**Kick-off: mobile manipulator for a university robotics group**

The group studies path following with an arm on a moving base. It needs a battery-driven mobile base that carries a lift, a six-axis arm and a two-finger gripper. We plan five machines a year.

**Handling**
- Carry 5 kg in the gripper, with the arm stretched out in any direction it is allowed to work in.
- Pick from above at 800 mm from the arm's first axis.
- Grip parts up to 75 mm wide, and keep hold of them when power goes.
- Raise and lower the arm by 250 mm, full stroke within 12 s, loaded.

**Driving**
- Indoor, level, smooth floors with joints up to 3 mm high.
- 0.3 m/s while turning at 90 degrees a second, and turning on the spot.
- No wider than 600 mm with the arm folded ahead; no more than 125 kg.
- See obstacles ahead.

**Supply and safety**
- 48 V, to suit the group's chargers. 2.5 hours at a mean draw of 350 W.
- An emergency stop within reach. It must not drive off while the charger is plugged in.

**Fits and access**
- Tools mount to ISO 9409-1-50-4-M6.
- The arm also goes on the group's bench stands: four M8 screws and two 8 mm dowels, all on a 132 mm circle. It must come off the lift without a cable being cut or unsoldered.
- The researchers write their own controllers. They need motor current, motor position and joint position from every arm axis.
- The arm, without its hand, is to be dust and splash protected to IP54. The base may stay open, since it will be rewired often.

**Making it**
We are a small machine shop. At five machines a year no dies or permanent moulds are justified, and two fitters assemble everything with hand tools.

# The design

**What decides the design: 5 kg a metre out**

With the arm straight and the wrist turned for the longest lever, the load hangs about 1.06 m from the shoulder axis: 5 × 9.81 × 1.06 = 52 N m. Gripper and arm add about 60, so the shoulder must hold about 112 N m. The same load tries to tip the base, so mass belongs low down and speed at full reach has to be limited.

**Standing on the floor**

Turning on the spot needs either two driven wheels or an omnidirectional set. Mecanum wheels would double the drives from two to four, and the brief asks for no sideways travel. I take two driven wheels, 150 mm across, 460 mm apart. The outer one runs at 0.3 + 1.57 × 0.23 = 0.66 m/s, or 505 degrees a second. A 200 W hub servo with a 30:1 gear gives 600, and 16 N m.

Six rigid supports would let a hump lift a driven wheel. So the tyres and two rear castors carry the machine, and the front castors are sprung: 62 N each on a level floor, with a stop after 5 mm of rise. The rear castors are 50 mm, which leaves 2 mm under their crown. To climb a 3 mm joint they need 0.54 of their load. At worst they carry about 474 N, so 256 N; the tyres then carry 510 N and pull 306 N at a friction of 0.6.

The bottom plate is 8 mm steel and the deck 6 mm steel, laser-cut and powder-coated. Aluminium would be lighter exactly where weight helps. Each wheel hangs on a side plate screwed to the edge of a 10 mm upright. That upright is weak fore and aft, so a turnbuckle braces it to the bottom plate.

The battery stands in the central box, low between the wheels. At 350 W for 2.5 h the robot uses 875 Wh; a 48 V, 20 Ah lithium iron phosphate pack holds 960 Wh and weighs 10.5 kg. Lead-acid would weigh about three times that.

**A mast that doesn't nod**

Arm, load and carriage come to about 31 kg, or 305 N. On a 5 mm lead, a ball screw at 90 % efficiency needs 0.27 N m; a trapezoidal screw at 30 % would need 0.8, more than the 0.64 N m of a 200 W servo. I take the 16 × 5 ball screw. It can run back, so the motor has a brake. The carriage runs on two 20 mm profile rails with two blocks each.

Stretched ahead, arm and load bend the mast with about 160 N m. The milled column alone, an open channel with I of about 0.1e6 mm⁴, would tilt by 160,000 × 480 / (69,000 × 0.1e6) = 0.011 rad, which is about 14 mm at the tool. A second channel inside the cabinet, bolted through its wall with fourteen M6 screws, closes the section to about 2.2e6 mm⁴ and brings this to 0.6 mm. The cabinet therefore sits behind the column and hides the stiffener.

**Six joints from two sizes**

A bought arm rarely opens its joint currents and both positions to the user, so I build the joints: three large ones for base, shoulder and elbow, three small ones for the wrists. A planetary gear would be longer, and awkward to pass a cable through. A strain wave gear, 101:1, leaves a hollow shaft for the cable. The large motor gives 1.5 × 101 × 0.76 = 115 N m; the small joint is limited by its gear to 14. Peaks are 150 and 28. At 180 degrees a second the motors turn at 3,030 rpm. Each joint's own board reads an optical disc on the motor shaft and a magnet ring that turns with the output, and is to measure the motor's current.

The T-shaped housings have a room that wraps round the motor's barrel, where no cutter reaches. They are sand-cast in A356 round one core and machined from three ends. Caps are printed in PA12. The links are drawn tubes, 86 and 75 mm across, bonded over spigots and cross-dowelled. At the bored ends of the upper tube the shoulder's 150 N m makes only 11 MPa, so strength doesn't set the diameter.

For holding, a full friction brake would cost length and current. Instead a spring lifts a pin between the four arms of a star wheel on the motor shaft, and a solenoid holds it down with 0.6 W. The star slips between linings: 2 × 0.35 × 140 N × 14.45 mm = 1.42 N m, or 143 N m at a large joint, above the 112 that the shoulder must hold. The small joints slip at 42 N m. The price is play: up to 90 degrees of motor travel before the pin catches, which is 0.9 degrees of the joint and about 16 mm at full reach.

**A grip that stays shut**

Air would need a compressor on board. A 30 W gearmotor turns one hardened worm, which drives a bronze sector in each finger crank. At its peak it presses each pad with about 235 N; with a pad friction of 0.5 that holds 235 N against the load's 49. The worm's helix is 4.8 degrees, so it locks only while friction stays above about 0.08.

**Cables, stops and putting it together**

Power and bus run from board to board through the hollow shafts. The gripper's lead runs outside under straps, with a spring coil below the wrists for their turns of 360 degrees either way. A chain feeds both to the lift. A keyed plug on the shelf's gusset and an in-line plug on the upper arm free the arm.

The stop button cuts the gripper's supply at once, runs the other axes down, and drops the contactors after 1.5 s, so brakes close on standing motors. The charger's plug bridges pilot contacts, and a relay then opens the safe torque off inputs of both wheel drives.

Chassis, box and battery go together first. The lift is built on a bench and bolted to the deck before the deck goes on. Cabinet, shelf and arm follow, then the joints' caps, so that the plugs under them are fitted in the open, and the gripper and its lead last. To change the battery, the scanner, front wall and battery leads come off, then two screws free the tray to slide forward.

**Check against the brief**

- 5 kg outstretched: to be tested, as there is no reserve. The shoulder uses about 112 of 115 N m, and wrist 1 about all of its 14. Heating is to be tested.
- Tipping, load to the side and lift up: about 96 N m are left. With a spring of 200 N the brake would slip at 204 N m, and a stop would take up to 204 / 0.76 − 112 = 156 with the gear's friction. At 140 N it slips at 143 N m, still above the 112 it must hold, and a stop takes up to 143 / 0.76 − 112 = 76 and leaves about 20. The shoulder's peak would take another 150 − 112 = 38, so its board must cut the motor whenever the brake closes; this is still to be designed and tested, and must be in before release. The lining's friction is to be measured before release: under 0.28 the loaded arm sinks, over 0.38 a stop can tip the base. Reaching ahead, another 25 N m or so sets the base down on its front castors' stops, and the tool dips by about 5 × 1,010 / 200 = 25 mm; stiffer front springs or a shorter rise are to be worked out before release. The safety controller, not the researchers' own, holds the tool to 1 m/s and travel to 0.5 m/s²; the arm reaches out on level floors only.
- Pick from above at 800 mm: met, about 918.
- Parts of 75 mm: met, 85. Grip without power: missed, because a polished, greased worm has little friction and may run back. The motor needs a brake that closes without power, or a stop could drop the load, but that yields to a screwdriver in the worm's end, which frees a trapped hand; its room and weight are to be worked out, as wrist 1 has no torque to spare. The model doesn't have this brake yet; it must be in before release.
- Lift: the time is met, 10 s. The stroke is met only with the switches set on the machine: as drawn, they trip 1.5 mm before each buffer, so 250 mm between the buffers would leave only 247. The bearing seats that carry the buffers stand 254 mm of travel apart, and 254 − 3 = 251 mm can be used. A switch's 6 mm range may be 10 % long, which at both ends would leave 249.8, so each is screwed in or out until it trips as drawn.
- Driving and turning: met, 0.66 of 0.79 m/s at the outer wheel. 3 mm joints: to be tested, as the sum above leaves only 50 N at an assumed friction; higher sills need a run-up.
- Width: met, 534 mm over the screw heads at the wheels.
- Mass: the budget is 100 kg and the pieces add up to nearer 113, or 116 with a 25 Ah pack; all meet 125. To be weighed.
- Supply: met, 48 V. Run time: met with a new battery, with 85 Wh over; missed once ageing has taken 9 % of it. A 25 Ah pack would hold 1,200 Wh; whether the box takes it is to be worked out, and the model has the 20 Ah pack.
- Obstacles ahead: met at the height of the laser scanner's head, 122 to 153 mm above the floor; elsewhere to be tested. The scanner doesn't see table tops, so a depth camera on the lift motor's frame is to cover the rest. It is tilted down by 30 degrees, and its view of 58 runs from 1 to 59 degrees below level. From 1,120 mm up it meets the floor 1,120 / tan 59° = 673 mm ahead, about 0.2 m in front of the bottom plate. In the posture drawn, the elbow stands about 20 mm in front of the camera and hides most of its view, so the lift must be up for driving; the shoulder then hides the floor in the middle out to about 1.1 m from the camera. How much more the arm hides is to be tested.
- Stop button: met, one on the cabinet's side, 678 mm above the floor, and one on the pendant.
- Charging lock: met only with a plug that bridges the pilot contacts; whether the group's chargers have one is to be asked, and those without must be given it.
- Tool flange: met, four M6 and a 6 mm pin hole on a 50 mm circle, with a 31.5 mm recess. Bench stand: met, four 8.5 mm holes for M8 and two for 8 mm dowels on 132 mm. Removable arm: met, by the two plugs.
- Joint data: missed so far. Both position sensors are in every arm joint; the current sensing on its board, which the model doesn't have, and the software that passes all three readings on are still to be designed and tested.
- IP54: to be tested. Gaskets, shaft seals and rubber bands over the screwed seams are there. The turning gaps of 1.7 mm have no room for a lip seal, and a loose plastic ring would leave 0.2 mm open, so a greased felt ring, 2 mm thick, is squeezed into each and rubs. Its tightness, and its drag on the shoulder and wrist 1, are to be measured.
- Five a year without dies or permanent moulds: met. Hand tools: missed as drawn, since bearings, pins and clinch nuts need an arbor press; the shop has still to say whether it accepts one.

design.py (build123d, millimetres) builds the pieces and their assembly, and ends with product, the parts list, where each made piece names the folder of its shop programs. Its other words: bodies: what moves as one, the first standing still; joins: how the copies of a body hold; joints: a tree, each at 0 in the pose drawn; stops: copies that meet at the end of a range; loops: pins that close a linkage; couples: gears, screws, belts and cables; followers: pushed along until they touch; rolls: how it runs on the floor; springs: their two ends; cables: drawn only; order: each copy with the way it comes from, and how far; show: about six seconds of the product at work; along: threaded on before the wire is fixed; yearly: how many are made in a year; spec: the ratings, loads, sizes and flows of such a product; drives: what moves each axis; tools: tool points with their payload. Part 1 of 6:

FILE: design.py
"""Mobile manipulator: a differential-drive base, a 250 mm lift, a six-axis cobot arm and a two-finger gripper.

x runs along the wheel axle to the robot's left, y to its rear, z up; the origin is on the floor under the axle's middle.
"""

import functools
from collections import defaultdict
from math import acos, asin, atan2, copysign, cos, degrees, hypot, pi, radians, sin, sqrt, tan
from types import SimpleNamespace as Sizes

from build123d import *


X, Y, Z = Vector(1, 0, 0), Vector(0, 1, 0), Vector(0, 0, 1)
SIDES = (1, -1)
PITCH = {2: 0.4, 3: 0.5, 4: 0.7, 5: 0.8, 6: 1, 8: 1.25, 12: 1.75}  # ISO 261, coarse
CLEARANCE = {2: 2.4, 3: 3.4, 4: 4.5, 5: 5.5, 6: 6.6, 8: 9}  # ISO 273, medium
CAP_HEAD = {2: 3.8, 3: 5.5, 4: 7, 5: 8.5, 6: 10, 8: 13}  # ISO 4762
NUT_FLATS = {4: 7, 5: 8, 6: 10, 8: 13}  # ISO 4032
SUNK_HEAD = 2.24  # ISO 10642, in diameters
LEAD_IN, PRESS, GLUE_GAP, PLAY = 0.4, 0.02, 0.06, 0.05  # the last three on the diameter
RING_FIT = 0.01  # k5 under a bearing's inner ring, K6 round its outer


def sites(points, out):
    """Places of holes and screws; z points out of the work."""
    return [Plane(origin=p, z_dir=out).location for p in points]


def polar(r, angle):
    return r * cos(radians(angle)), r * sin(radians(angle))


def bolt_circle(d, count, z, out=Z, start=0):
    return sites([(*polar(d / 2, start + 360 * k / count), z) for k in range(count)], out)


def radial(r, z, count=8):
    """Sites round a cylinder, facing outward."""
    angles = [360 * (k + 0.5) / count for k in range(count)]
    return [Plane(origin=(*polar(r, a), z), z_dir=(*polar(1, a), 0)).location for a in angles]


def mirrored(spots):
    return [(s * x, *rest) for s in SIDES for x, *rest in spots]


def level(spots, z, out=Z):
    return sites([(x, y, z) for x, y in spots], out)


def front(spots, y, out=-Y):
    return sites([(x, y, z) for x, z in spots], out)


def flank(spots, x, out=X):
    return sites([(x, y, z) for y, z in spots], out)


# ---- Axes and pose
ARM = Sizes(behind_axle=49, shoulder_height=89.16, shoulder_offset=135.85, upper=425, fore=392.25, wrist_offset=109.3, wrist=94.65, flange=82.3)
ARM.step_back = ARM.shoulder_offset - ARM.wrist_offset + ARM.wrist
STROKE, FOOT_LOWEST = 254, 554.2  # from buffer to buffer; the end switches leave 251
POSE = Sizes(lift=58, base=-1, shoulder=-4, elbow=112, wrist1=16, wrist2=3, wrist3=13, opening=54)

# ---- Chassis
PLATE = Sizes(width=530, front=-292, rear=340, corner=150, under=64, t=8, notch_x=145, notch_front=-44, notch_rear=118, tyre_slot=46, tyre_front=-77, spare=mirrored([(77, -282)]))
PLATE.top = PLATE.under + PLATE.t
DECK = Sizes(top=392, t=6, opening=(186, 295), opening_y=15,
             edge=[(112, -178), (155, -135), (197, -45), (246, 76), (257, 140), (250, 205), (219, 325), (190, 366)],
             spare=mirrored([(128, -122), (80, -158)]) + [(0, -158)])
DECK.under = DECK.top - DECK.t
CASTOR = Sizes(spots=mirrored([(150, -209), (211, 272)]), rear_turn=40, holes=mirrored([(14, -15), (14, 15)]), plate=44, t=5, race=4, wheel=50, width=20, trail=18, axle=8)  # the rear pair
# The chassis stands on its drive wheels and rear castors. The front castors are sprung, so that they take no more than their springs' force from the tyres
SPRUNG = Sizes(wheel=40, width=18, pivot=(-10, 20), pin=6, boss=5, t=2.5, spring_x=18, seat=26, rise=5, drop=2, peg=5, heel=(-19, 3))
SPRUNG.lever = CASTOR.trail - SPRUNG.pivot[0]
SPRUNG.swing = (-degrees(asin(SPRUNG.drop / SPRUNG.lever)), degrees(asin(SPRUNG.rise / SPRUNG.lever)))
CASTOR_SPRING = Sizes(wire=1.2, outer=10, coils=6, free=32, fitted=26)  # two to a castor: 62 N on a level floor, 114 N at the stop
CASTOR.places = [Pos(x, y) * Rot(0, 0, copysign(CASTOR.rear_turn, x) * (y > 0)) for x, y in CASTOR.spots]
WHEEL = Sizes(x=230, d=150, width=40, rim=126, rim_bore=114, pilot=84, web=(-3, 5), bolts=97, case_bolts=56, case_pilot=30)
UPRIGHT = Sizes(x=208, inner=156, outer=253, face=-88, t=10, top=265, feet=(-36, 0, 36))
UPRIGHT.back = UPRIGHT.face + UPRIGHT.t
SIDE_PLATE = Sizes(t=8, hub=40, top=255, flat=26, low=86, screws=(100, 135, 170, 205, 240))  # screwed to the upright's outer edge
CLEVIS = Sizes(length=50, width=24, base=5, pin=18, lug=20, gap=9.2, holes=[(0, -18), (0, 18)], foot_y=-163, head_z=228)
STRUT = Sizes(eye=20, shank=42, engaged=12, body=12, nut=5.2)
STRUT.foot, STRUT.head = Vector(0, CLEVIS.foot_y, PLATE.top + CLEVIS.pin), Vector(0, UPRIGHT.face - CLEVIS.pin, CLEVIS.head_z)
STRUT.length = (STRUT.head - STRUT.foot).length
BOX = Sizes(width=200, length=354, y=27, height=247, t=4, foot=28, lip=28, hole=17, lip_hole=22, lid_t=5, end_lip=140, tab=26, end_holes=(-75, 75), side_foot=(-158, 158))
BOX.lid = PLATE.top + BOX.height
BOX.lid_top = BOX.lid + BOX.lid_t
BOX.sides = [Pos(s * BOX.width / 2, BOX.y, PLATE.top) * Rot(0, 0, s * 90) for s in SIDES]
BOX.ends = [Pos(0, BOX.y - s * BOX.length / 2, PLATE.top) * Rot(0, 0, 90 - s * 90) for s in SIDES]
BOX.lip_holes = (-140, 0, 140)
BOX.outlet = (58, 150)
POST = Sizes(d=12, length=DECK.under - BOX.lid_top, spots=mirrored([(76, -141)]))
BATTERY = Sizes(size=(176, 260, 170), y=25, t=2, tray=25, tray_length=336, strap=40, foot=26, terminals=mirrored([(58, -100)]), screws=mirrored([(55, -155)]), buttons=mirrored([(55, 158)]))
BATTERY.feet = [(0, s * (BATTERY.size[1] / 2 + 19)) for s in SIDES]
TRAY_BUTTON = Sizes(neck=10, head=20, gap=BATTERY.t + 0.2, height=5)  # the tray's rear end slides under two of these
LEG = Sizes(t=10, height=DECK.under - PLATE.top, width=80, x=155, y=237, web=110, web_x=72, web_y=290, pitch=25, web_pitch=40, nose=(45, 56), tie=(8, 112))  # the two webs under the column
LEG.places = [Pos(s * LEG.x, LEG.y, PLATE.top) * Rot(0, 0, 90 - s * 90) for s in SIDES]
LEG.webs = [Pos(s * LEG.web_x, LEG.web_y, PLATE.top) * Rot(0, 0, 90) for s in SIDES]
LEG.holes, LEG.web_holes = mirrored([(LEG.pitch, 0)]), mirrored([(LEG.web_pitch, 0)]) + [(0, 0)]
LEG.web_tops = LEG.web_holes + [(15 - LEG.web / 2 - LEG.nose[0], 0)]
RAIL = Sizes(size=30, length=306, x=170, y=91, screws=(-110, 110), slot=8.2, lip=2.2, room=16.5, depth=9)  # 3030 profile, slot 8
STOP_BLOCK = Sizes(size=(46, 70, 22), step=(26, 10), x=131, ys=(-35, 148), holes=[(-11, -22), (-11, 22)])
STOP_BLOCK.places = [Pos(s * STOP_BLOCK.x, y, DECK.top) * Rot(0, 0, 90 - s * 90) for s in SIDES for y in STOP_BLOCK.ys]
SCANNER = Sizes(y=-233, size=50, base=35, head=31, cap=4, d=42, bracket=(68, 58, 15), holes=[(-20, -20), (20, 20)], feet=mirrored([(29.5, 0)]), dowel=4, dowels=[(-29, 20), (29, -20)])
CHARGE = Sizes(size=(56, 35, 20), at=(226, 272), holes=[(-21, -9.5), (-21, 9.5)], pilot=2.6, pilots=mirrored([(2, 7), (2, 13)]))
ANCHOR = Sizes(size=(22, 36, 10), at=(-166, -158), hole=(0, 8))

# ---- Lift; origin on the screw's axis at the deck, for the carriage at the arm's foot
LIFT = Sizes(y=226, width=120, back=39, wall=26, side=5, side_front=3, counterbore=6.5, cover=-31, cover_leg=-13, cover_t=2, foot=20, top=628, motor_seat=55, frame_top=809, frame_t=8, frame_x=47, lid_t=6, lid_rear=54, lug=(5, 8), lug_z=762)
LIFT.inner, LIFT.seat_front = LIFT.width / 2 - LIFT.side, LIFT.cover + LIFT.cover_t
LIFT.motor = LIFT.top + LIFT.motor_seat
TRACK = Sizes(x=32, width=20, height=17.5, length=480, start=112, pitch=60, seat=29, block=(44, 30, 77), block_holes=(32, 36))  # 20 mm profile rails
TRACK.holes = [TRACK.pitch * (k + 0.5) for k in range(TRACK.length // TRACK.pitch)]
CARRIAGE = Sizes(low=-42, high=168, half=76, wing=62, front=-26, wing_front=-36, back=TRACK.seat - TRACK.block[1], groove=20, pocket=(52, 54), floor=-21, wing_screws=mirrored([(69, z) for z in (-26, 30, 90, 150)]))
CARRIAGE.middle = (CARRIAGE.low + CARRIAGE.high) / 2
CARRIAGE.blocks = mirrored([(TRACK.x, CARRIAGE.low + TRACK.block[2] / 2), (TRACK.x, CARRIAGE.high - TRACK.block[2] / 2)])
TRACK.block_spots = mirrored([(TRACK.block_holes[0] / 2, s * TRACK.block_holes[1] / 2) for s in SIDES])
NUT = Sizes(d=28, length=42, flange=48, flats=40, t=10, bolts=38, seat=(42, 34), seat_z=CARRIAGE.middle - 9)  # 16 x 5 ball nut to DIN 69051
NUT.screws = mirrored([(14, 24)])
BUFFER = Sizes(d=14, height=14, spots=mirrored([(20, -18)]), sensor=(42, -15), sensor_face=9.5)  # the switches trip 1.5 before the buffers are met
LIFT.seat_top = FOOT_LOWEST - DECK.top + CARRIAGE.low - BUFFER.height
LIFT.head_under = FOOT_LOWEST + STROKE - DECK.top + CARRIAGE.high + BUFFER.height
LIFT.foot_screws = mirrored([(28, -12), (28, 14)])
LIFT.seat_screws, LIFT.head_screws = mirrored([(48, 50), (48, 88)]), mirrored([(48, 612)])
LIFT.cover_low, LIFT.cover_high = mirrored([(32, 70)]), mirrored([(32, 604)])
LIFT.motor_screws = mirrored([(33, -20), (33, 18)])
LIFT.frame_screws = [(-2, 655), (30, 655)]
LIFT.lid_screws = (-18, 27)
# A channel inside the cabinet, bolted to the column's back and to the deck, closes the mast to a box: I = 2.2e6 and J = 3.5e6 mm4. The sheet between them is left bare
SPINE = Sizes(width=108, depth=56, leg=12, web=5, top=550, first=70, pitch=76, rows=7, way=20, way_y=26.5, feet=(13, 45), chamfer=2)
SPINE.x = (SPINE.width - SPINE.leg) / 2
SPINE.screws = mirrored([(SPINE.x, SPINE.first + k * SPINE.pitch) for k in range(SPINE.rows)])
SPINE.ways = [SPINE.first + (k + 0.5) * SPINE.pitch for k in range(SPINE.rows - 1)]
SCREW = Sizes(d=16, lead=5, low=(10, 26, 8), float=2, clip=(9.6, 1, 13.2), stub=3, high=(12, 28, 8), end=10, nut=8, coupling=(30, 34), hub=13, clamp_x=10.5)  # bearings 6000 and 6001
SERVO = Sizes(size=60, length=122, pilot=50, bolts=70, flange=7, shaft=14, reach=30)  # 60 mm servo face
SHELF = Sizes(t=10, front=ARM.behind_axle - LIFT.y - 76, plate_t=12, gusset_t=8, gusset_front=-106, gusset_toe=-140, rear_screws=(-40, 0, 40), side_screws=(-70, -100, -130), plate_screws=(10, 60, 161))
SHELF.rear = CARRIAGE.wing_front - SHELF.plate_t
ARM_PLUG = Sizes(d=19, length=70, y=-94, clip=12, t=3, screw_z=24)  # joins the arm's own cable to that in the chain, in a clip on the right gusset
SHELF.gusset_holes = [(y, -SHELF.t / 2) for y in SHELF.side_screws] + [(SHELF.rear + SHELF.plate_t / 2, z) for z in SHELF.plate_screws]
CHAIN = Sizes(x=-108, y=188, width=36, t=20, pitch=25, bend=30, play=2, fixed=8, moving=18, plate=2, bar=(3.5, 12), eye=7, pin=6, bracket=36.5, bracket_t=2, end=24, foot=30, holes=(-7, 7))
CHAIN.bow = 180 // CHAIN.bend  # how many hinges are bent
CHAIN.count = CHAIN.fixed + CHAIN.bow - 1 + CHAIN.moving

# ---- Cabinet; origin in the middle of its front wall, z to the rear, y up
CABINET = Sizes(width=374, height=560, depth=97, t=1.5, cover=25, gap=1.5, panel=(110, 530, 4), panel_x=115, stand=10, panel_holes=mirrored([(43, -257), (43, 257)]), floor_screws=mirrored([(150, 45)]),
                floor_inlet=(0, 28), latch_ys=(162, -162), latch_z=68, latch_screws=(-19, 19), tongue_z=78, hinge_ys=(162, -162), stop=(6, 40), fan=(240, 38), vent=(0, -215), leads=[(25, 26), (70, 50), (-20, 26.5)])
CABINET.studs = mirrored([(CABINET.panel_x + x, y) for x, y in CABINET.panel_holes])
SPINE.face = LIFT.back + CABINET.t
SPINE.back, SPINE.foot_spots = SPINE.face + SPINE.depth, mirrored([(SPINE.x, SPINE.face + y) for y in SPINE.feet])
CABINET.place = Plane(origin=(0, LIFT.y + LIFT.back, DECK.top + CABINET.height / 2), x_dir=-X, z_dir=Y).location
CABINET.top, CABINET.rear = DECK.top + CABINET.height, LIFT.y + LIFT.back + CABINET.depth
PENDANT = Sizes(size=(330, 190, 45), y=30, screws=mirrored([(60, 0)]))
EAR = Sizes(reach=12, t=3.5)  # the lugs of bought housings
UNITS = {"Servo drive": (70, 110, 35), "Isolator": (46, 44, 30), "Fuse block": (44, 80, 30), "Terminal strip": (60, 40, 28), "Converter": (90, 124, 42), "Network switch": (36, 96, 40),
         "Computer": (110, 150, 62), "Safety controller": (110, 130, 45), "Arm regulator": (100, 160, 60), "Safety relay": (45, 90, 70), "Contactor": (45, 70, 65), "Charge relay": (24, 50, 30)}
ON_LID = [("Servo drive", Pos(-42, -68)), ("Servo drive", Pos(-42, 114)), ("Isolator", Pos(-45, 23) * Rot(0, 0, 90)), ("Fuse block", Pos(28, 48)), ("Terminal strip", Pos(38, -52)), ("Charge relay", Pos(81, 85))]
ON_PANELS = [[("Safety controller", Pos(0, 173)), ("Computer", Pos(0, 0)), ("Servo drive", Pos(0, -175))],  # a panel on each side of the spine
             [("Arm regulator", Pos(0, 158)), ("Safety relay", Pos(30, 0)), ("Terminal strip", Pos(0, -96)), ("Contactor", Pos(27, -190)), ("Contactor", Pos(-27, -190))]]
CONVERTER_AT = Plane(origin=(-128, 0, 158), x_dir=X, z_dir=-Y).location  # on the box's left side
SWITCH_AT = Plane(origin=(-4, 0, 176), x_dir=Z, z_dir=-Y).location  # on the box's front

# ---- Arm joints; z along the axis toward the cap, x along the branch, origin where the two cross
SEAM = Sizes(gap=1.7, collar=1.8, ring=2, gasket=1.5, squeezed=1, boss=5.4, stock=2, stretch=0.5)
SEAM.step = SEAM.gap + SEAM.collar
BRAKE = Sizes(shoulder=3, lining=0.5, star_t=2, washer=1, spring=2.5, drawn_in=0.2, end=13, arms=4, angle=120, pin=8, guide=11, guide_bore=10.95, seat=5.5, pocket=5, stem=3, stroke=2.5)
BRAKE.star = BRAKE.shoulder + BRAKE.lining
BRAKE.keyed = BRAKE.star + BRAKE.star_t + BRAKE.lining
BRAKE.clip = BRAKE.keyed + 2 * BRAKE.washer + BRAKE.spring
BRAKE_SPRING = Sizes(wire=0.35, outer=4.5, coils=8, free=15.5, fitted=6.5)  # 2.4 N with the pin down, 1.7 N with it up: it rises 2 mm in the 3.2 ms between two arms at full speed
BOARD = Sizes(pillar=18, t=1.6, angles=(80, 240, 330), lead_angle=215, disc=14, solenoid=(14, 17), head=(5, 6, 3), disc_angle=150, magnet_angle=232, notch=11.5, notch_corner=1.5)
# Right-angle sockets, each with its plug in it; y leaves by the plug's rear, from the socket's mouth. Crimped contacts are clicked into their plug after the cable is threaded.
BUS_PLUG = Sizes(size=(9.65, 9.9, 7.4), plug=(6.85, 7.7), hole=1.02, pins=[(x, y) for y in (-8.92, -11.92) for x in (-1.5, 1.5)], peg=3, pegs=[(0, -4.6)])  # Micro-Fit, 2 x 2: supply and bus
HEAVY_PLUG = Sizes(size=(11.8, 9, 5.3), plug=(11, 9), hole=1.9, pins=[(x, -13.2) for x in (-3.5, 0, 3.5)], peg=1, pegs=mirrored([(6.5, -3.2)]))  # MR30
LIGHT_PLUG = Sizes(size=(8.44, 8.5, 4.5), plug=(7.5, 5.6), hole=1.2, pins=[(x, -10.38) for x in (-2.5, 0, 2.5)], peg=1.7, pegs=mirrored([(2.5, -3.2)]))  # Nano-Fit, 1 x 3
SOCKETS = Sizes(branch=35, tube=285, motor=185, mouth=2.5)  # their angles on top of the board, where they lie along its rim
END_FLOAT = 0.6  # the rear bearing's outer ring slides in its seat, against a wave washer
LINER = Sizes(step=0.6, wall=1, lip=0.6, gap=0.5, hub=8.5, screw=6)  # the cable tube's step, the bush of its bearing in the board, and the magnet ring on its end
LARGE = Sizes(name="Large", r=59, mouth=60.5, branch_r=58, blend=14, band=11, band_t=1, socket=104, spigot_bore=90, screw=4, rim=47, slope=15, top=70, cap_lengths=(10, 30), nose=6, cap_lean=1, cap_screws=54.5, cap_angles=(40, 130, 230, 320),
              gear=110, gear_bolts=102, gear_count=12, out_bolts=77, out_count=16, spline=85, pitch=62, race=90, ring_z=(-47, -28), brim=-25, plate=-16, web=6, wave=(-55, -46),
              stator=94, stator_bore=53.2, core=(-10, 9), turns=4, wall=14, floor=23, room=102, front=(25, 37, 7), retainer=1.5, snap=(24, 1.2, 27.6), rear=(30, 42, 7), seal=(25, 32, 4), inner_seal=(22, 28, 4), seats=(24, 28), flats=(22.5, 22), bore=20, tube=(17, 15), steady=(17, 23, 4),
              star=27, clip=(22.9, 1.2, 29.3), disc=22, magnet=30, board=92, pillars=42, sockets=32, motor_plug=HEAVY_PLUG, lead=37, lead_hole=13, phases=3, cable=5, motor=1.5, rated=115, peak=150, amps=15, clamp=140, spring_free=3.8)
SMALL = Sizes(name="Small", r=38, mouth=44, branch_r=37.5, blend=10, band=8, band_t=0.8, socket=66, spigot_bore=55, screw=3, rim=27, slope=18, top=56, cap_lengths=(16, 30), nose=4, cap_lean=0.8, cap_screws=34.4, cap_angles=(55, 180, 305),
              gear=70, gear_bolts=64, gear_count=8, out_bolts=44, out_count=8, spline=50, pitch=36, race=54, ring_z=(-37, -22), brim=-19.5, plate=-13.5, web=5, wave=(-40, -34),
              stator=50, stator_bore=29.4, core=(-9, 3), turns=3, wall=7, floor=13.5, room=62, front=(15, 24, 5), retainer=1, snap=(14.4, 1, 17.2), rear=(17, 26, 5), seal=(15, 21, 3), inner_seal=(13, 19, 3), seats=(14, 16.5), flats=(13.3, 12.8), bore=11, tube=(10, 8), steady=(10, 15, 4),
              star=18.5, clip=(13.4, 1, 17.6), disc=15, magnet=20, board=58, pillars=22, sockets=19, motor_plug=LIGHT_PLUG, lead=19.2, lead_hole=9.5, phases=2, cable=3.8, motor=0.25, rated=14, peak=28, amps=4, clamp=70, spring_free=3.5)
for size, spacing in ((LARGE, ARM.shoulder_offset), (SMALL, ARM.wrist)):
    size.face = size.mouth + SEAM.step  # where the next socket's face lies
    size.reach = spacing - size.face
    size.seat_r = size.branch_r - size.band_t
    size.output = 1 - size.mouth
    size.board_z = size.floor + BOARD.pillar
    size.board_top = size.board_z + BOARD.t
    size.magnet_z = size.board_top + LINER.gap
    size.retainer_z = size.plate - size.retainer
    size.front_z = size.retainer_z - size.front[2]
    size.bush = size.steady[1] + 2 * LINER.wall
    size.tube_z = (size.output - size.web - 1, size.magnet_z + LINER.hub)
    size.rear_z, size.inner_seal_z = size.wall - END_FLOAT, size.wave[0] - 0.5 - size.inner_seal[2]
    size.collar = size.rear[0] + 0.3 * (size.rear[1] - size.rear[0])
    size.pin = polar(size.star + BRAKE.stem / 2 + 0.4, BRAKE.angle)
    size.pillar_spots = [polar(size.pillars, a) for a in BOARD.angles]
    size.lead_spot = polar(size.lead, BOARD.lead_angle)
    size.branch_socket = Rot(0, 0, SOCKETS.branch) * Pos(size.sockets, -SOCKETS.mouth, 0) * Rot(0, 0, 180)
    size.tube_socket, size.motor_socket = (Rot(0, 0, angle) * Pos(size.sockets + out, SOCKETS.mouth, 0) for angle, out in ((SOCKETS.tube, 0), (SOCKETS.motor, 1)))
    size.plugs = [(BUS_PLUG, size.branch_socket), (BUS_PLUG, size.tube_socket), (size.motor_plug, size.motor_socket)]
    size.disc_head = Rot(0, 0, BOARD.disc_angle) * Pos(size.disc - BOARD.head[0] / 2, 0, 0)
    size.magnet_head = Rot(0, 0, BOARD.magnet_angle) * Pos(size.magnet / 2 + 0.6 + BOARD.head[0] / 2, 0, 0)
RATIO = 101
FOOT = Sizes(d=149, t=9, bolts=132, hole=8.5, seat=15, dowel=8, bore=92, slot=(8, 6.5), height=ARM.shoulder_height - LARGE.face)
LINK = Sizes(glue=0.1, dowel=4, dowel_length=8)  # each tube's ends are bored for their spigots, bonded, and clocked by a cross dowel
UPPER = Sizes(d=86, bore=80, seat=81, lap=20, collar=2, flange=6, bolts=97, count=12, elbow_face=72, elbow_r=43.5, elbow_bore=70, elbow_blend=18)
UPPER.start = LARGE.reach + UPPER.collar + UPPER.flange
UPPER.length = ARM.upper - UPPER.start - UPPER.elbow_face
FORE = Sizes(d=75, bore=70, seat=71, lap=20, collar=2, start=62, corner_r=38, face=ARM.step_back - LARGE.face)
FORE.length = ARM.fore - FORE.start - SMALL.reach - FORE.collar
FLANGE = Sizes(d=63, step=6.3, bolts=50, recess=31.5, dowel=6, room=38, socket_z=-67.5, converter=(25.4, 10.2))  # ISO 9409-1-50-4-M6
STRAP = Sizes(t=1.5, width=14, lead=4, upper=178, fore=(98, 275), wrist=-54.5, upper_angle=45, fore_angles=(-170, -45))
CONNECTOR = Sizes(length=56, d=11, nut=(14, 14), place=sites([(62, 14, 976)], (0.26, 0.1, -1))[0])  # in the gripper's lead

# ---- Gripper; z out of the tool flange, x the way the fingers open
GRIP = Sizes(d=75, plate=4, skirt=6, top=41, roof=4.5, room=62, bolts=68, angles=(60, 120, 240, 300), notch=(10, 3.5), notch_circle=71, boss=23, half=34.5, thick=14, palm=72, hood=(20.5, 81.5), inner=8.2, stroke=85,
             cheek_screws=mirrored([(14, 17.5)]), foot=(36, 7, 4), board=56, board_screws=mirrored([(22, 0)]), lead_z=11, lead_angle=30, plug=20, motor_plug=-20, pocket_corner=1.7)
FINGER = Sizes(crank_pivot=(25, 60.5), knuckle_pivot=(8, 66.5), crank=30, link=42.5, knee=96, eye=5.5, tip_eye=5, pad_face=7.5, tip=44, key=6, key_angle=14, pad=(22, 38), pad_t=3, rubber=1.5, pad_z=7, pad_screws=(18, 36),
               crank_w=16, link_w=26, tip_w=14, knuckle_w=38, wheel_w=8, spring_w=6, side_play=0.2, waist=28, curl=20)
FINGER.arm = sqrt(FINGER.crank ** 2 + FINGER.link ** 2 - 2 * FINGER.crank * FINGER.link * cos(radians(FINGER.knee)))
FINGER.lag = degrees(asin(FINGER.link * sin(radians(FINGER.knee)) / FINGER.arm))
FINGER.hub = FINGER.eye + FINGER.crank * sin(radians(FINGER.knee - 90))
FINGER.heel = tuple(c - k for c, k in zip(FINGER.crank_pivot, FINGER.knuckle_pivot))
FINGER.lean_at = lambda opening: degrees(asin((opening / 2 + FINGER.pad_face - FINGER.knuckle_pivot[0]) / FINGER.arm))
WORM = Sizes(module=1, d=12, teeth=38, sector=8, outside=41.6, pressure=20, backlash=0.06, thread=(53, 68), neck=9, bearing=(10, 19, 5), foot=38, thrust=(6, 12, 4.5), thrust_z=69.5, block=(14, 20, 4), pin=2, slot=4, release=(1.6, 1.5))
WORM.lead, WORM.step, WORM.wheel_r = pi * WORM.module, 360 / WORM.teeth, WORM.module * WORM.teeth / 2
WORM.helix = degrees(atan2(WORM.module, WORM.d))
WORM.seat_top, WORM.block_z = WORM.foot + WORM.bearing[2], WORM.thrust_z + WORM.thrust[2] + WORM.block[2] / 2
WORM.shoulder, WORM.top = WORM.seat_top + 2, WORM.block_z + WORM.block[2] / 2 + 2
GRIP_MOTOR = Sizes(d=45, length=26, pilot=16, bolts=34, shaft=5, reach=6.5, pin_z=4)


# ================================================================ Features
HOLES, PROFILES = [], []  # the drilled holes and turned outlines of the piece last built, for its programs
HANG, STAND = (Align.CENTER, Align.CENTER, Align.MAX), (Align.CENTER, Align.CENTER, Align.MIN)
CUT = Mode.SUBTRACT


def rounds(where, d, depth, above=0, mode=CUT):
    with Locations(*[at * Pos(0, 0, above) for at in where]):
        Cylinder(d / 2, depth + above, align=HANG, mode=mode)


def note_holes(where, **sizes):
    for at in where:
        HOLES.append(Sizes(**{"at": at.position, "along": -at.z_axis.direction, "tap": 0, "sink": 0, "ream": False, "through": True, **sizes}))


def drill(where, d, depth, ream=False, through=True, above=0):
    rounds(where, d, depth, above)
    note_holes(where, d=d, depth=depth, ream=ream, through=through)


def clear(where, m, depth, sunk=False, counterbore=0):
    """Clearance holes for screws of size m, plain, countersunk or counterbored."""
    rounds(where, CLEARANCE[m], depth)
    if sunk:
        with Locations(*raised(where, 1)):
            Cone(0, SUNK_HEAD * m / 2 + 1, SUNK_HEAD * m / 2 + 1, align=HANG, mode=CUT)
    if counterbore:
        drill(where, CAP_HEAD[m] + 1, counterbore, through=False)
        HOLES[-len(where):] = [Sizes(**vars(h), flat=True) for h in HOLES[-len(where):]]
    note_holes(where, d=CLEARANCE[m], depth=depth, sink=SUNK_HEAD * m * sunk)


def tap(where, m, depth, through=False, pitch=None, above=0):
    pitch = pitch or PITCH[m]
    core, drilled = round((m - pitch) * 20) / 20, depth + (0 if through else 2.5 * pitch)
    rounds(where, m, depth, above)
    if not through:
        rounds(where, core, drilled)
    note_holes(where, d=core, depth=drilled, tap=m, thread=depth, pitch=pitch, through=through)


def chamfered(points):
    """An outline in which a corner's third number is its chamfer."""
    out = []
    for k, (u, v, *size) in enumerate(points):
        if not size:
            out.append((u, v))
            continue
        for a, b, *_ in (points[k - 1], points[(k + 1) % len(points)]):
            share = size[0] / hypot(a - u, b - v)
            out.append((u + (a - u) * share, v + (b - v) * share))
    return out


def outline(points, plane=Plane.XY):
    """A polygon in which a corner's third number is its radius."""
    with BuildSketch(plane) as sketch:
        Polygon(*[p[:2] for p in points], align=None)
        for u, v, *radius in points:
            if radius:
                fillet(sketch.vertices().sort_by_distance((u, v, 0))[0], radius[0])
    return sketch.sketch


def turn(points, mode=Mode.ADD, at=Plane.XY):
    """Revolves an outline of (radius, z) about the plane's z."""
    PROFILES.append(chamfered(points))
    revolve(outline(PROFILES[-1], Plane(at.origin, at.x_dir, -at.y_dir)), Axis(at.origin, at.z_dir), mode=mode)


def bush(bore, outside, z0, z1, edge=LEAD_IN):
    """The outline of a ring with broken edges."""
    edge = [edge] if edge else []
    return [(bore / 2, z0, *edge * bool(bore)), (outside / 2, z0, *edge), (outside / 2, z1, *edge), (bore / 2, z1, *edge * bool(bore))]


def block(xs, ys, zs, mode=Mode.ADD, corner=0, along=Axis.Z):
    """A block between these limits, its edges along one axis rounded."""
    solid = Solid.make_box(*(abs(b - a) for a, b in (xs, ys, zs)), Plane((min(xs), min(ys), min(zs))))
    add(solid.fillet(corner, solid.edges().filter_by(along)) if corner else solid, mode=mode)


def span(size, middle=0):
    return middle - size / 2, middle + size / 2


def push(sketch, way, distance, mode=Mode.ADD):
    extrude(sketch, distance, dir=way, mode=mode)


def across(y):
    """A plane for outlines in (x, z)."""
    return Plane.XZ.offset(-y)


def along(x):
    """A plane for outlines in (y, z)."""
    return Plane.YZ.offset(x)


def strip(path, t, plane):
    """The section of sheet that is bent square at each corner of its centre line; the inside radius is t."""
    ways = [(Vector(b) - Vector(a)).normalized() for a, b in zip(path, path[1:])]
    sides = []
    for s in SIDES:
        normals = [Vector(-w.Y, w.X) * (s * t / 2) for w in ways]
        shifts = [normals[0], *(a + b for a, b in zip(normals, normals[1:])), normals[-1]]
        radii = [(), *((t if s * a.cross(b).Z > 0 else 2 * t,) for a, b in zip(ways, ways[1:])), ()]
        sides += [(u + d.X, v + d.Y, *r) for (u, v), d, r in zip(path, shifts, radii)][::s]
    return outline(sides, plane)


def tray(width, length, depth, t):
    """A sheet with four flanges bent up, and relieved corners."""
    for size, other, plane, way in ((width, length, across, Y), (length, width, along, X)):
        edge = size / 2 - t / 2
        push(strip([(-edge, depth), (-edge, t / 2), (edge, t / 2), (edge, depth)], t, plane(2 * t - other / 2)), way, other - 4 * t)
    for s in SIDES:
        block((s * (width / 2 - t), s * width / 2), span(length - 2 * t - 0.6), (3 * t, depth))
        block(span(width - 2 * t - 0.6), (s * (length / 2 - t), s * length / 2), (3 * t, depth))


def hull(a, ra, b, rb, plane):
    """Two circles and their outer tangents."""
    heading, spread = degrees(atan2(b[1] - a[1], b[0] - a[0])), degrees(acos((ra - rb) / hypot(b[0] - a[0], b[1] - a[1])))
    first, second = ([Vector(c) + Vector(polar(r, heading + k)) for k in (spread, far, -spread)] for c, r, far in ((a, ra, 180), (b, rb, 0)))
    with BuildSketch(plane) as sketch:
        with BuildLine():
            ThreePointArc(*first)
            Line(first[2], second[2])
            ThreePointArc(*second[::-1])
            Line(second[0], first[0])
        make_face()
    return sketch.sketch


def turned(points):
    with BuildPart() as part:
        turn(points)
    return part.part


def moved(places, where):
    return [at * site for at in places for site in where]


def below(where, depth):
    """The same holes, seen from the far face."""
    return [at * Pos(0, 0, -depth) * Rot(180, 0, 0) for at in where]


def raised(where, height):
    return [at * Pos(0, 0, height) for at in where]


def ears(name):
    return level([(0, s * (UNITS[name][1] + EAR.reach) / 2) for s in SIDES], 0)


def unit_holes(units, z):
    return [Pos(0, 0, z) * at * ear for name, at in units for ear in ears(name)]


# ================================================================ Standard parts
def key_socket(m, top, flats):
    with BuildSketch(Plane.XY.offset(top)) as socket:
        RegularPolygon(flats / 2, 6, major_radius=False)
    push(socket.sketch, -Z, 0.35 * m, CUT)


def shank(m, length):
    return [(m / 2, -length, min(0.12 * m, 0.6)), (0, -length)]


def make_cap_screw(m, length):
    with BuildPart() as part:
        turn([(0, m), (CAP_HEAD[m] / 2, m, 0.1 * m), (CAP_HEAD[m] / 2, 0), (m / 2, 0), *shank(m, length)])
        key_socket(m, m, 0.8 * m)
    return part.part


def make_sunk_screw(m, length):
    with BuildPart() as part:
        turn([(0, 0), (SUNK_HEAD * m / 2, 0), (m / 2, (1 - SUNK_HEAD) * m / 2), *shank(m, length)])
        key_socket(m, 0, 0.63 * m)
    return part.part


def make_button_screw(m, length):
    with BuildPart() as part:
        turn([(0, 0.55 * m), (0.39 * m, 0.55 * m), (0.86 * m, 0.22 * m), (0.95 * m, 0.08 * m), (0.95 * m, 0), (m / 2, 0), *shank(m, length)])
        key_socket(m, 0.55 * m, 0.6 * m)
    return part.part


def make_set_screw(m, length):
    with BuildPart() as part:
        turn([(0, 0), (m / 2, 0), *shank(m, length)])
        key_socket(m, 0, m / 2)
    return part.part


def make_dowel(d, length):
    return turned(bush(0, d, 0, length, 0.1 * d))


def race(bore, outside, width):
    return bore + 0.32 * (outside - bore)


def raceway(bore, outside, width):
    """Where the rings part, with a ridge for the row of balls that holds them together"""
    r = race(bore, outside, width) / 2
    return [(r, 0), (r, 0.3 * width), (r + 0.5, 0.3 * width), (r + 0.5, 0.7 * width), (r, 0.7 * width), (r, width)]


def make_inner_ring(bore, outside, width):
    return turned([(bore / 2, 0, 0.3), *raceway(bore, outside, width), (bore / 2, width, 0.3)])


def make_outer_ring(bore, outside, width):
    return turned([(outside / 2, 0, 0.3), (outside / 2, width, 0.3), *raceway(bore, outside, width)[::-1]])


def coil(spring):
    return turned(bush(spring.outer - 2 * spring.wire, spring.outer, 0, spring.fitted, 0))


GROMMET = Sizes(hole=24, bore=18, lip=30, barb=25.6, t=2, small=6)


def make_grommet(wall):
    hole, lip = GROMMET.hole / 2, GROMMET.lip / 2
    return turned([(GROMMET.bore / 2, -GROMMET.t), (hole - 1, -GROMMET.t), (GROMMET.barb / 2, 0), (hole, 0), (hole, wall), (lip, wall), (lip, wall + GROMMET.t, 1), (GROMMET.bore / 2, wall + GROMMET.t)])


def make_cable_gland():
    with BuildPart() as part:
        turn([(4, -8), (8, -8, 0.6), (8, 0), (7.6, 0), (7.6, 5.5), (10.6, 5.5, 0.5), (10.6, 19), (7.6, 25), (4, 25)])
        with BuildSketch():
            RegularPolygon(9.5, 6, major_radius=False)
            Circle(4, mode=CUT)
        extrude(amount=3.5)
    return part.part


CLINCH = {3: (4.2, 6.3, 1.5)}  # shank, body, height


def make_clinch_nut(m):
    neck, body, height = CLINCH[m]
    return turned([(m / 2, -0.9), (neck / 2, -0.9), (neck / 2, 0), (body / 2, 0), (body / 2, height), (m / 2, height)])


def make_clinch_stud(m, length):
    return turned([(0, 0), (m / 2, 0), (m / 2, length, 0.6), (0, length)])


def make_nut(m, height):
    with BuildPart() as part:
        with BuildSketch():
            RegularPolygon(NUT_FLATS[m] / 2, 6, major_radius=False)
            Circle(m / 2, mode=CUT)
        extrude(amount=height)
    return part.part


# ================================================================ Chassis
UPRIGHT.places = [Pos(s * UPRIGHT.x, 0, 0) for s in SIDES]
UPRIGHT.spots = [(x, UPRIGHT.face + UPRIGHT.t / 2) for x in UPRIGHT.feet]
CLEVIS.places = [Pos(0, CLEVIS.foot_y, PLATE.top), Plane(origin=(0, UPRIGHT.face, CLEVIS.head_z), x_dir=X, z_dir=-Y).location]
SIDE_PLATE.spots = [(UPRIGHT.face + UPRIGHT.t / 2, z) for z in SIDE_PLATE.screws]
BOX.side_feet, BOX.end_feet = (level([(x, -BOX.hole) for x in xs], 0) for xs in (BOX.side_foot, BOX.end_holes))
BOX.side_lips, BOX.end_lips = (level([(x, BOX.lip_hole) for x in xs], BOX.height) for xs in (BOX.lip_holes, [0]))
BOX.feet = moved(BOX.sides, BOX.side_feet) + moved(BOX.ends, BOX.end_feet)
BOX.lid_screws = raised(moved(BOX.sides, BOX.side_lips) + moved(BOX.ends, BOX.end_lips), BOX.lid_t)
BATTERY.place, SCANNER.place = Pos(0, BATTERY.y, PLATE.top), Pos(0, SCANNER.y, PLATE.top)
CHARGE.place, ANCHOR.place = Pos(*CHARGE.at, PLATE.top), Pos(*ANCHOR.at, PLATE.top)
LIFT.place = Pos(0, LIFT.y, DECK.top)
CABINET.floor = front(CABINET.floor_screws, -CABINET.height / 2, Y)
RAIL.spots = [(s * RAIL.x, RAIL.y + y) for s in SIDES for y in RAIL.screws]


def leg_ends(z):
    return moved(LEG.places, level(LEG.holes, z)) + moved(LEG.webs, level(LEG.web_tops if z else LEG.web_holes, z))


def is_sunk(castor, spot):
    """Only the rear screws of the front castors have their heads above the plate."""
    return castor.position.Y > 0 or spot[1] < 0


def make_bottom_plate():
    local = lambda where: moved([Pos(0, 0, -PLATE.under)], where)
    under = lambda where: below(local(where), PLATE.t)
    with BuildPart() as part:
        block(span(PLATE.width), (PLATE.front, PLATE.rear), (0, PLATE.t), corner=PLATE.corner)
        for s in SIDES:
            block((s * PLATE.notch_x, s * PLATE.width), (PLATE.notch_front, PLATE.notch_rear), (0, PLATE.t), CUT, 5)
            block(span(PLATE.tyre_slot, s * WHEEL.x), (PLATE.tyre_front, 0), (0, PLATE.t), CUT, 5)
        for at in CASTOR.places:
            for spot in CASTOR.holes:
                clear(moved([at], level([spot], PLATE.t)), 5, PLATE.t, sunk=is_sunk(at, spot))
        drill(level(PLATE.spare, PLATE.t), 4.5, PLATE.t)
        clear(under(moved(UPRIGHT.places, level(UPRIGHT.spots, PLATE.top))), 5, PLATE.t)
        clear(under(leg_ends(0)), 5, PLATE.t, sunk=True)
        tap(local(moved([at * CLEVIS.places[0] for at in UPRIGHT.places], level(CLEVIS.holes, 0)) + BOX.feet + moved([BATTERY.place], level(BATTERY.screws + BATTERY.buttons, 0))), 5, PLATE.t, through=True)
        tap(local(moved([CHARGE.place], level(CHARGE.holes, 0)) + moved([ANCHOR.place], level([ANCHOR.hole], 0)) + moved([SCANNER.place], level(SCANNER.feet, 0))), 4, PLATE.t, through=True)
        drill(local(moved([SCANNER.place], level(SCANNER.dowels, 0))), SCANNER.dowel + PLAY, PLATE.t, ream=True)
    return part.part


def make_deck():
    local = lambda where: moved([Pos(0, 0, -DECK.under)], where)
    with BuildPart() as part:
        push(outline([(x, y, 30) for x, y in DECK.edge] + [(-x, y, 30) for x, y in DECK.edge[::-1]]), Z, DECK.t)
        block(span(DECK.opening[0]), span(DECK.opening[1], DECK.opening_y), (0, DECK.t), CUT, 5)
        rounds(local([CABINET.place * front([CABINET.floor_inlet], -CABINET.height / 2, Y)[0]]), GROMMET.lip + 4, DECK.t)
        drill(local(moved([LIFT.place], level([BUFFER.sensor], 0))), GROMMET.small, DECK.t)
        drill(level(DECK.spare, DECK.t), 4.5, DECK.t)
        clear(level(POST.spots, DECK.t), 4, DECK.t, sunk=True)
        clear(local(leg_ends(LEG.height + DECK.t)), 5, DECK.t, sunk=True)
        clear(level(RAIL.spots, DECK.t), 5, DECK.t)
        clear(local(moved([LIFT.place], level(LIFT.foot_screws, 0))), 8, DECK.t)
        clear(local(moved([LIFT.place], level(SPINE.foot_spots, 0))), 6, DECK.t)
        tap(local(moved(STOP_BLOCK.places, level(STOP_BLOCK.holes, 0))), 4, DECK.t, through=True)
        tap(local(moved([CABINET.place], CABINET.floor)), 5, DECK.t, through=True)
    return part.part


def make_deck_grommet():
    bore, hole, wall = 2.1, GROMMET.small / 2, DECK.t
    return turned([(bore, -wall - 1.3), (hole - 0.3, -wall - 1.3), (hole + 0.3, -wall), (hole, -wall), (hole, 0), (hole + 1.5, 0), (hole + 1, 1.5), (bore, 1.5)])


def make_rear_upright():
    with BuildPart() as part:
        block(span(LEG.width), span(LEG.t), (0, LEG.height))
        tap(level(LEG.holes, LEG.height) + level(LEG.holes, 0, -Z), 5, 16)
        clear(front([LEG.tie], -LEG.t / 2), 6, LEG.t)  # for a cable tie
    return part.part


def make_column_web():  # its nose reaches over the box, under the column's front edge
    half, tip, chin = LEG.web / 2, -LEG.web / 2 - LEG.nose[0], LEG.height - LEG.nose[1]
    with BuildPart() as part:
        push(outline([(-half, 0), (half, 0), (half, LEG.height), (tip, LEG.height), (tip, chin, 10), (-half, chin, 8)], across(-LEG.t / 2)), Y, LEG.t)
        tap(level(LEG.web_tops, LEG.height) + level(LEG.web_holes, 0, -Z), 5, 16)
    return part.part


def make_deck_post():
    with BuildPart() as part:
        turn(bush(0, POST.d, 0, POST.length))
        tap(level([(0, 0)], POST.length) + level([(0, 0)], 0, -Z), 4, 12)
    return part.part


def make_deck_rail():
    half, neck, room = RAIL.size / 2, RAIL.slot / 2, RAIL.room / 2
    slot = [(neck, half + 1), (neck, half - RAIL.lip), (room, half - RAIL.lip), (room, half - RAIL.lip - 2.3), (neck, half - RAIL.depth)]
    with BuildPart() as part:
        block(span(RAIL.size), span(RAIL.size), span(RAIL.length), corner=2)
        for k in range(4):
            push(outline(slot + [(-u, v) for u, v in slot[::-1]], Plane.XY.offset(-RAIL.length / 2).rotated((0, 0, 90 * k))), Z, RAIL.length, CUT)
        rounds(level([(0, 0)], RAIL.length / 2), 6.8, RAIL.length)
    return part.part


def make_slot_nut():
    with BuildPart() as part:
        push(outline([(-7.5, 0), (7.5, 0), (7.5, 2), (5, 5), (-5, 5), (-7.5, 2)], across(-8)), Y, 16)
        tap(level([(0, 0)], 5), 5, 5, through=True)
    return part.part


def make_stop_block():
    width, length, height = STOP_BLOCK.size
    with BuildPart() as part:
        block(span(width), span(length), (0, height), corner=3)
        block((-width / 2, STOP_BLOCK.step[0] - width / 2), span(length), (STOP_BLOCK.step[1], height), CUT)
        clear(level(STOP_BLOCK.holes, STOP_BLOCK.step[1]), 4, STOP_BLOCK.step[1])
    return part.part


def box_panel(length, lip, feet, lips):
    """A wall in y = 0, its two feet bent outward and its lip inward."""
    t = BOX.t
    with BuildPart() as part:
        push(strip([(-BOX.foot, t / 2), (t / 2, t / 2), (t / 2, BOX.height - t / 2), (BOX.lip, BOX.height - t / 2)], t, along(-length / 2)), X, length)
        block(span(2 * feet[1].position.X - BOX.tab), (-BOX.foot, t), (0, 2 * t + 1), CUT)
        for s in SIDES:
            if lip < length:
                block((s * lip / 2, s * length), (0, BOX.lip), (BOX.height - 2 * t - 1, BOX.height), CUT)
        clear(raised(feet, t), 5, t)
        tap(lips, 4, t, through=True)
    return part.part


def make_box_side():
    with BuildPart() as part:
        add(box_panel(BOX.length - 2 * BOX.t - 1, BOX.length, BOX.side_feet, BOX.side_lips))
        tap(moved([CONVERTER_AT], ears("Converter")), 4, BOX.t, through=True)
    return part.part


def make_box_end():
    with BuildPart() as part:
        add(box_panel(BOX.width, BOX.end_lip, BOX.end_feet, BOX.end_lips))
        tap(moved([SWITCH_AT], ears("Network switch")), 4, BOX.t, through=True)
    return part.part


def make_box_lid():
    with BuildPart() as part:
        block(span(BOX.width), span(BOX.length, BOX.y), (0, BOX.lid_t), corner=3)
        rounds(level([BOX.outlet], BOX.lid_t), GROMMET.hole, BOX.lid_t)
        clear(moved([Pos(0, 0, -BOX.lid)], BOX.lid_screws), 4, BOX.lid_t, sunk=True)
        clear(level(POST.spots, 0, -Z), 4, BOX.lid_t, sunk=True)
        tap(unit_holes(ON_LID, BOX.lid_t), 4, BOX.lid_t, through=True)
    return part.part


def make_battery_tray():
    t, slot = BATTERY.t, TRAY_BUTTON.neck + 0.5
    edge = (BATTERY.size[0] + t + 1) / 2
    with BuildPart() as part:
        push(strip([(-edge, BATTERY.tray), (-edge, t / 2), (edge, t / 2), (edge, BATTERY.tray)], t, across(-BATTERY.tray_length / 2)), Y, BATTERY.tray_length)
        for x, y in BATTERY.buttons:
            block(span(slot, x), (y - slot / 2, BATTERY.tray_length), (0, t), CUT, 5)
        drill(level(BATTERY.feet, t), 5, t)
        clear(level(BATTERY.screws, t), 5, t)
    return part.part


def make_tray_button():
    b = TRAY_BUTTON
    return turned([(CLEARANCE[5] / 2, 0), (b.neck / 2, 0), (b.neck / 2, b.gap), (b.head / 2, b.gap, 1), (b.head / 2, b.height, LEAD_IN), (CLEARANCE[5] / 2, b.height)])


def make_battery():
    width, length, height = BATTERY.size
    with BuildPart() as part:
        Box(width, length, height, align=STAND)
        chamfer(part.edges(), 3)
        rounds(level(BATTERY.terminals, height + 8), 16, 8, mode=Mode.ADD)
    return part.part


def make_battery_strap():
    t = BATTERY.t
    leg_y, roof = (BATTERY.size[1] + t + 0.6) / 2, BATTERY.size[2] + t / 2
    half = [(leg_y, roof), (leg_y, t / 2), (leg_y + BATTERY.foot, t / 2)]
    with BuildPart() as part:
        push(strip([(-y, z) for y, z in half[::-1]] + half, t, along(-BATTERY.strap / 2)), X, BATTERY.strap)
        clear(level(BATTERY.feet, t), 5, t)
    return part.part


def make_scanner_bracket():
    width, length, height = SCANNER.bracket
    with BuildPart() as part:
        block(span(width), span(length), (0, height), corner=3)
        clear(level(SCANNER.holes, 0, -Z), 3, height, sunk=True)
        clear(level(SCANNER.feet, height), 4, height)
        drill(level(SCANNER.dowels, 0, -Z), SCANNER.dowel - PRESS, 7, ream=True, through=False)
    return part.part


def make_scanner():
    with BuildPart() as part:
        block(span(SCANNER.size), span(SCANNER.size), (0, SCANNER.base), corner=5)
        turn([(0, SCANNER.base), (SCANNER.size / 2 - 1, SCANNER.base), (SCANNER.d / 2, SCANNER.base + SCANNER.head), (0, SCANNER.base + SCANNER.head)])
        tap(level(SCANNER.holes, 0, -Z), 3, 7)
    return part.part


def make_scanner_cap():
    return turned([(0, 0), (SCANNER.d / 2, 0), (SCANNER.d / 2, SCANNER.cap, 1.5), (0, SCANNER.cap)])


def make_charge_socket():  # the four pilot contacts between its poles
    length, width, height = CHARGE.size
    with BuildPart() as part:
        block(span(length), span(width), (0, height), corner=2, along=Axis.X)
        for s in SIDES:
            block((5, length), (s * 5, s * 15), (3, height - 3), CUT)
        rounds(flank(CHARGE.pilots, length / 2), CHARGE.pilot, 12)
        clear(level(CHARGE.holes, height), 4, height)
    return part.part


def make_cable_anchor():
    width, length, height = ANCHOR.size
    with BuildPart() as part:
        block(span(width), span(length), (0, height), corner=2)
        block(span(width), (-12, -6), (4, 6), CUT)
        clear(level([ANCHOR.hole], height), 4, height)
    return part.part

def make_unit(name):
    """A bought housing with two lugs, and a knob, fan guards or ribs where it has them."""
    width, length, height = UNITS[name]
    with BuildPart() as part:
        block(span(width), span(length), (0, height), corner=3)
        block(span(min(width - 8, 40)), span(length + 2 * EAR.reach), (0, EAR.t), corner=3)
        if name == "Isolator":
            turn(bush(0, 36, height, height + 8, 1))
            block(span(9), span(42), (height + 8, height + 22), corner=4)
        elif name == "Converter":
            with BuildSketch(along(-width / 2)) as guards:
                with Locations(*[(s * length / 4, height / 2) for s in SIDES]):
                    for r, mode in ((17, Mode.ADD), (12.5, CUT), (11, Mode.ADD), (6.5, CUT)):
                        Circle(r, mode=mode)
                    for s in SIDES:
                        Rectangle(36, 2, rotation=s * 45, mode=CUT)
            push(guards.sketch, X, 8, CUT)
        elif name == "Network switch":
            block((width / 2 - 1, width), (8 - length / 2, length / 2 - 32), (8, height - 8), CUT)
            block((0, width / 2 + 6), (length / 2 - 26, length / 2), (0, height), corner=3)
        else:
            with Locations((0, 0, height)):
                with GridLocations(0, 10, 1, int(length / 10) - 2):
                    Box(width - 16, 4, 4, align=HANG, mode=CUT)
        clear(raised(ears(name), EAR.t), 4, EAR.t)
    return part.part


# ---- Castors; z = 0 on the floor, the wheel trails toward +y
CASTOR.neck = PLATE.under - CASTOR.t - CASTOR.race
CASTOR.crown = CASTOR.neck - 3
SPRUNG.axle, SPRUNG.inside = (CASTOR.trail, SPRUNG.wheel / 2), SPRUNG.width / 2 + 0.2
SPRUNG.outside = SPRUNG.inside + SPRUNG.t
SPRUNG.springs = mirrored([(SPRUNG.spring_x, CASTOR.trail)])


def make_castor_plate():
    with BuildPart() as part:
        block(span(CASTOR.plate), span(CASTOR.plate), (PLATE.under - CASTOR.t, PLATE.under), corner=4)
        turn(bush(12, 32, CASTOR.neck, PLATE.under - CASTOR.t, 0))
        tap(level(CASTOR.holes, PLATE.under), 5, CASTOR.t, through=True)
    return part.part


def castor_crown():
    stem = CASTOR.neck + CASTOR.race - 0.5
    turn([(0, CASTOR.crown), (19, CASTOR.crown), (19, CASTOR.neck), (5.95, CASTOR.neck), (5.95, stem), (0, stem)])


def make_castor_fork():
    axle = (CASTOR.trail, CASTOR.wheel / 2)
    with BuildPart() as part:
        castor_crown()
        for s in SIDES:
            cheek = [(-13, CASTOR.neck - 1), (13, CASTOR.neck - 1), (axle[0] + 10, axle[1] - 7, 5), (axle[0] - 6, axle[1] - 7, 5)]
            push(outline(cheek, along(s * (CASTOR.width / 2 + 0.2))), X * s, 2.5)
        rounds(flank([axle], CASTOR.width / 2 + 5), CASTOR.axle, CASTOR.width + 10, mode=Mode.ADD)
    return part.part


def castor_wheel(d, width):
    return turned([(CASTOR.axle / 2 + 0.05, -width / 2), (d / 2, -width / 2, 3), (d / 2, width / 2, 3), (CASTOR.axle / 2 + 0.05, width / 2)])


def swung(y, z, angle):
    """Where a point of the sprung castor's arm lies when the arm has swung by this angle."""
    return tuple(Vector(SPRUNG.pivot) + Vector(y - SPRUNG.pivot[0], z - SPRUNG.pivot[1]).rotate(Axis.Z, angle))[:2]


def make_sprung_castor_fork():
    """Pegs in the springs end the wheel's rise, and a bar over the arm's heel ends its drop."""
    (y, z), (heel, thick), cheek = SPRUNG.pivot, SPRUNG.heel, SPRUNG.outside + 0.2
    reach = SPRUNG.spring_x + CASTOR_SPRING.outer / 2
    peg_end, bar = swung(CASTOR.trail + SPRUNG.peg / 2, SPRUNG.seat, SPRUNG.swing[1])[1], swung(heel, z + thick, SPRUNG.swing[0])[1]
    with BuildPart() as part:
        castor_crown()
        block(span(2 * reach), (heel - 3, CASTOR.trail + 6), (CASTOR.crown, CASTOR.neck - 0.5), corner=4)
        for s in SIDES:
            block((s * cheek, s * (cheek + SPRUNG.t)), (heel - 3, y + 6), (z - 6, CASTOR.crown), corner=2, along=Axis.X)
            block((s * cheek, s * (cheek + SPRUNG.t)), (heel - 3, y + 6), (z, CASTOR.crown))
        block(span(2 * cheek), (heel - 3, heel + 2), (bar, bar + 4))
        rounds(flank([SPRUNG.pivot], cheek), SPRUNG.pin, 2 * cheek, mode=Mode.ADD)
        rounds(level(SPRUNG.springs, CASTOR.crown), SPRUNG.peg, CASTOR.crown - peg_end, mode=Mode.ADD)
    return part.part


def make_sprung_castor_arm():
    (y, z), (heel, thick), reach = SPRUNG.pivot, SPRUNG.heel, SPRUNG.spring_x + CASTOR_SPRING.outer / 2
    with BuildPart() as part:
        rounds(flank([SPRUNG.pivot], SPRUNG.outside), 2 * SPRUNG.boss, 2 * SPRUNG.outside, mode=Mode.ADD)
        block(span(2 * SPRUNG.outside), (heel, y), (z - thick, z + thick))
        for s in SIDES:
            push(hull(SPRUNG.pivot, SPRUNG.boss, SPRUNG.axle, 6.5, along(s * SPRUNG.inside)), X * s, SPRUNG.t)
            block((s * SPRUNG.inside, s * reach), span(CASTOR_SPRING.outer + 1, CASTOR.trail), (SPRUNG.seat - SPRUNG.t, SPRUNG.seat))
        rounds(flank([SPRUNG.axle], SPRUNG.inside), CASTOR.axle, 2 * SPRUNG.inside, mode=Mode.ADD)
        rounds(flank([SPRUNG.pivot], SPRUNG.outside), SPRUNG.pin + 0.1, 2 * SPRUNG.outside)
    return part.part


# ---- Wheel units; round pieces have z along the axle, outward
HUB = Sizes(motor=76, end=-82, neck=-26, face=UPRIGHT.outer - WHEEL.x, spindle=70, flange=110, flange_t=10, gland_z=-62)
HUB.gland = flank([(0, HUB.gland_z)], -HUB.motor / 2, -X)
WHEEL.rim_screws, WHEEL.case_screws = bolt_circle(WHEEL.bolts, 6, WHEEL.web[0]), bolt_circle(WHEEL.case_bolts, 6, HUB.face)


def make_hub_drive_case():
    with BuildPart() as part:
        turn([(0, HUB.end), (HUB.motor / 2, HUB.end, 3), (HUB.motor / 2, HUB.neck), (HUB.spindle / 2, HUB.neck), (HUB.spindle / 2, HUB.face, 1), (WHEEL.case_pilot / 2 - 0.1, HUB.face),
              (WHEEL.case_pilot / 2 - 0.1, HUB.face + 6, 1), (0, HUB.face + 6)])
        tap(WHEEL.case_screws, 6, 14)
        tap(HUB.gland, 16, 10, through=True, pitch=1.5)
    return part.part


def make_hub_drive_output():
    back, bore = WHEEL.web[0] - HUB.flange_t, HUB.spindle / 2 + 0.05
    with BuildPart() as part:
        turn([(bore, back), (HUB.flange / 2, back, 1), (HUB.flange / 2, WHEEL.web[0], 1), (WHEEL.pilot / 2 - PLAY / 2, WHEEL.web[0]), (WHEEL.pilot / 2 - PLAY / 2, WHEEL.width / 2, 1), (bore, WHEEL.width / 2)])
        tap(WHEEL.rim_screws, 5, HUB.flange_t, through=True)
    return part.part


def make_wheel_rim():
    half, inner, pilot = WHEEL.width / 2, WHEEL.rim_bore / 2, WHEEL.pilot / 2
    with BuildPart() as part:
        turn([(inner, -half, 1), (WHEEL.rim / 2, -half, 1), (WHEEL.rim / 2, half, 1), (inner, half, 1), (inner, WHEEL.web[1]), (pilot, WHEEL.web[1], LEAD_IN), (pilot, WHEEL.web[0], LEAD_IN), (inner, WHEEL.web[0])])
        clear(raised(WHEEL.rim_screws, WHEEL.web[1] - WHEEL.web[0]), 5, WHEEL.web[1] - WHEEL.web[0])
    return part.part


def make_tyre():
    with BuildPart() as part:
        turn(bush(WHEEL.rim + GLUE_GAP, WHEEL.d, *span(WHEEL.width), 0))
        fillet(part.edges().filter_by(GeomType.CIRCLE).group_by(SortBy.RADIUS)[-1], 6)
    return part.part


def make_wheel_upright():
    """The left one; turned round, it is the right one."""
    edge = UPRIGHT.outer - UPRIGHT.x
    with BuildPart() as part:
        block((UPRIGHT.inner - UPRIGHT.x, edge), (UPRIGHT.face, UPRIGHT.back), (PLATE.top, UPRIGHT.top))
        tap(level(UPRIGHT.spots, PLATE.top, -Z), 5, 14)
        tap(flank(SIDE_PLATE.spots, edge), 5, 14)
        tap(moved(CLEVIS.places[1:], level(CLEVIS.holes, 0)), 5, UPRIGHT.t, through=True)
    return part.part
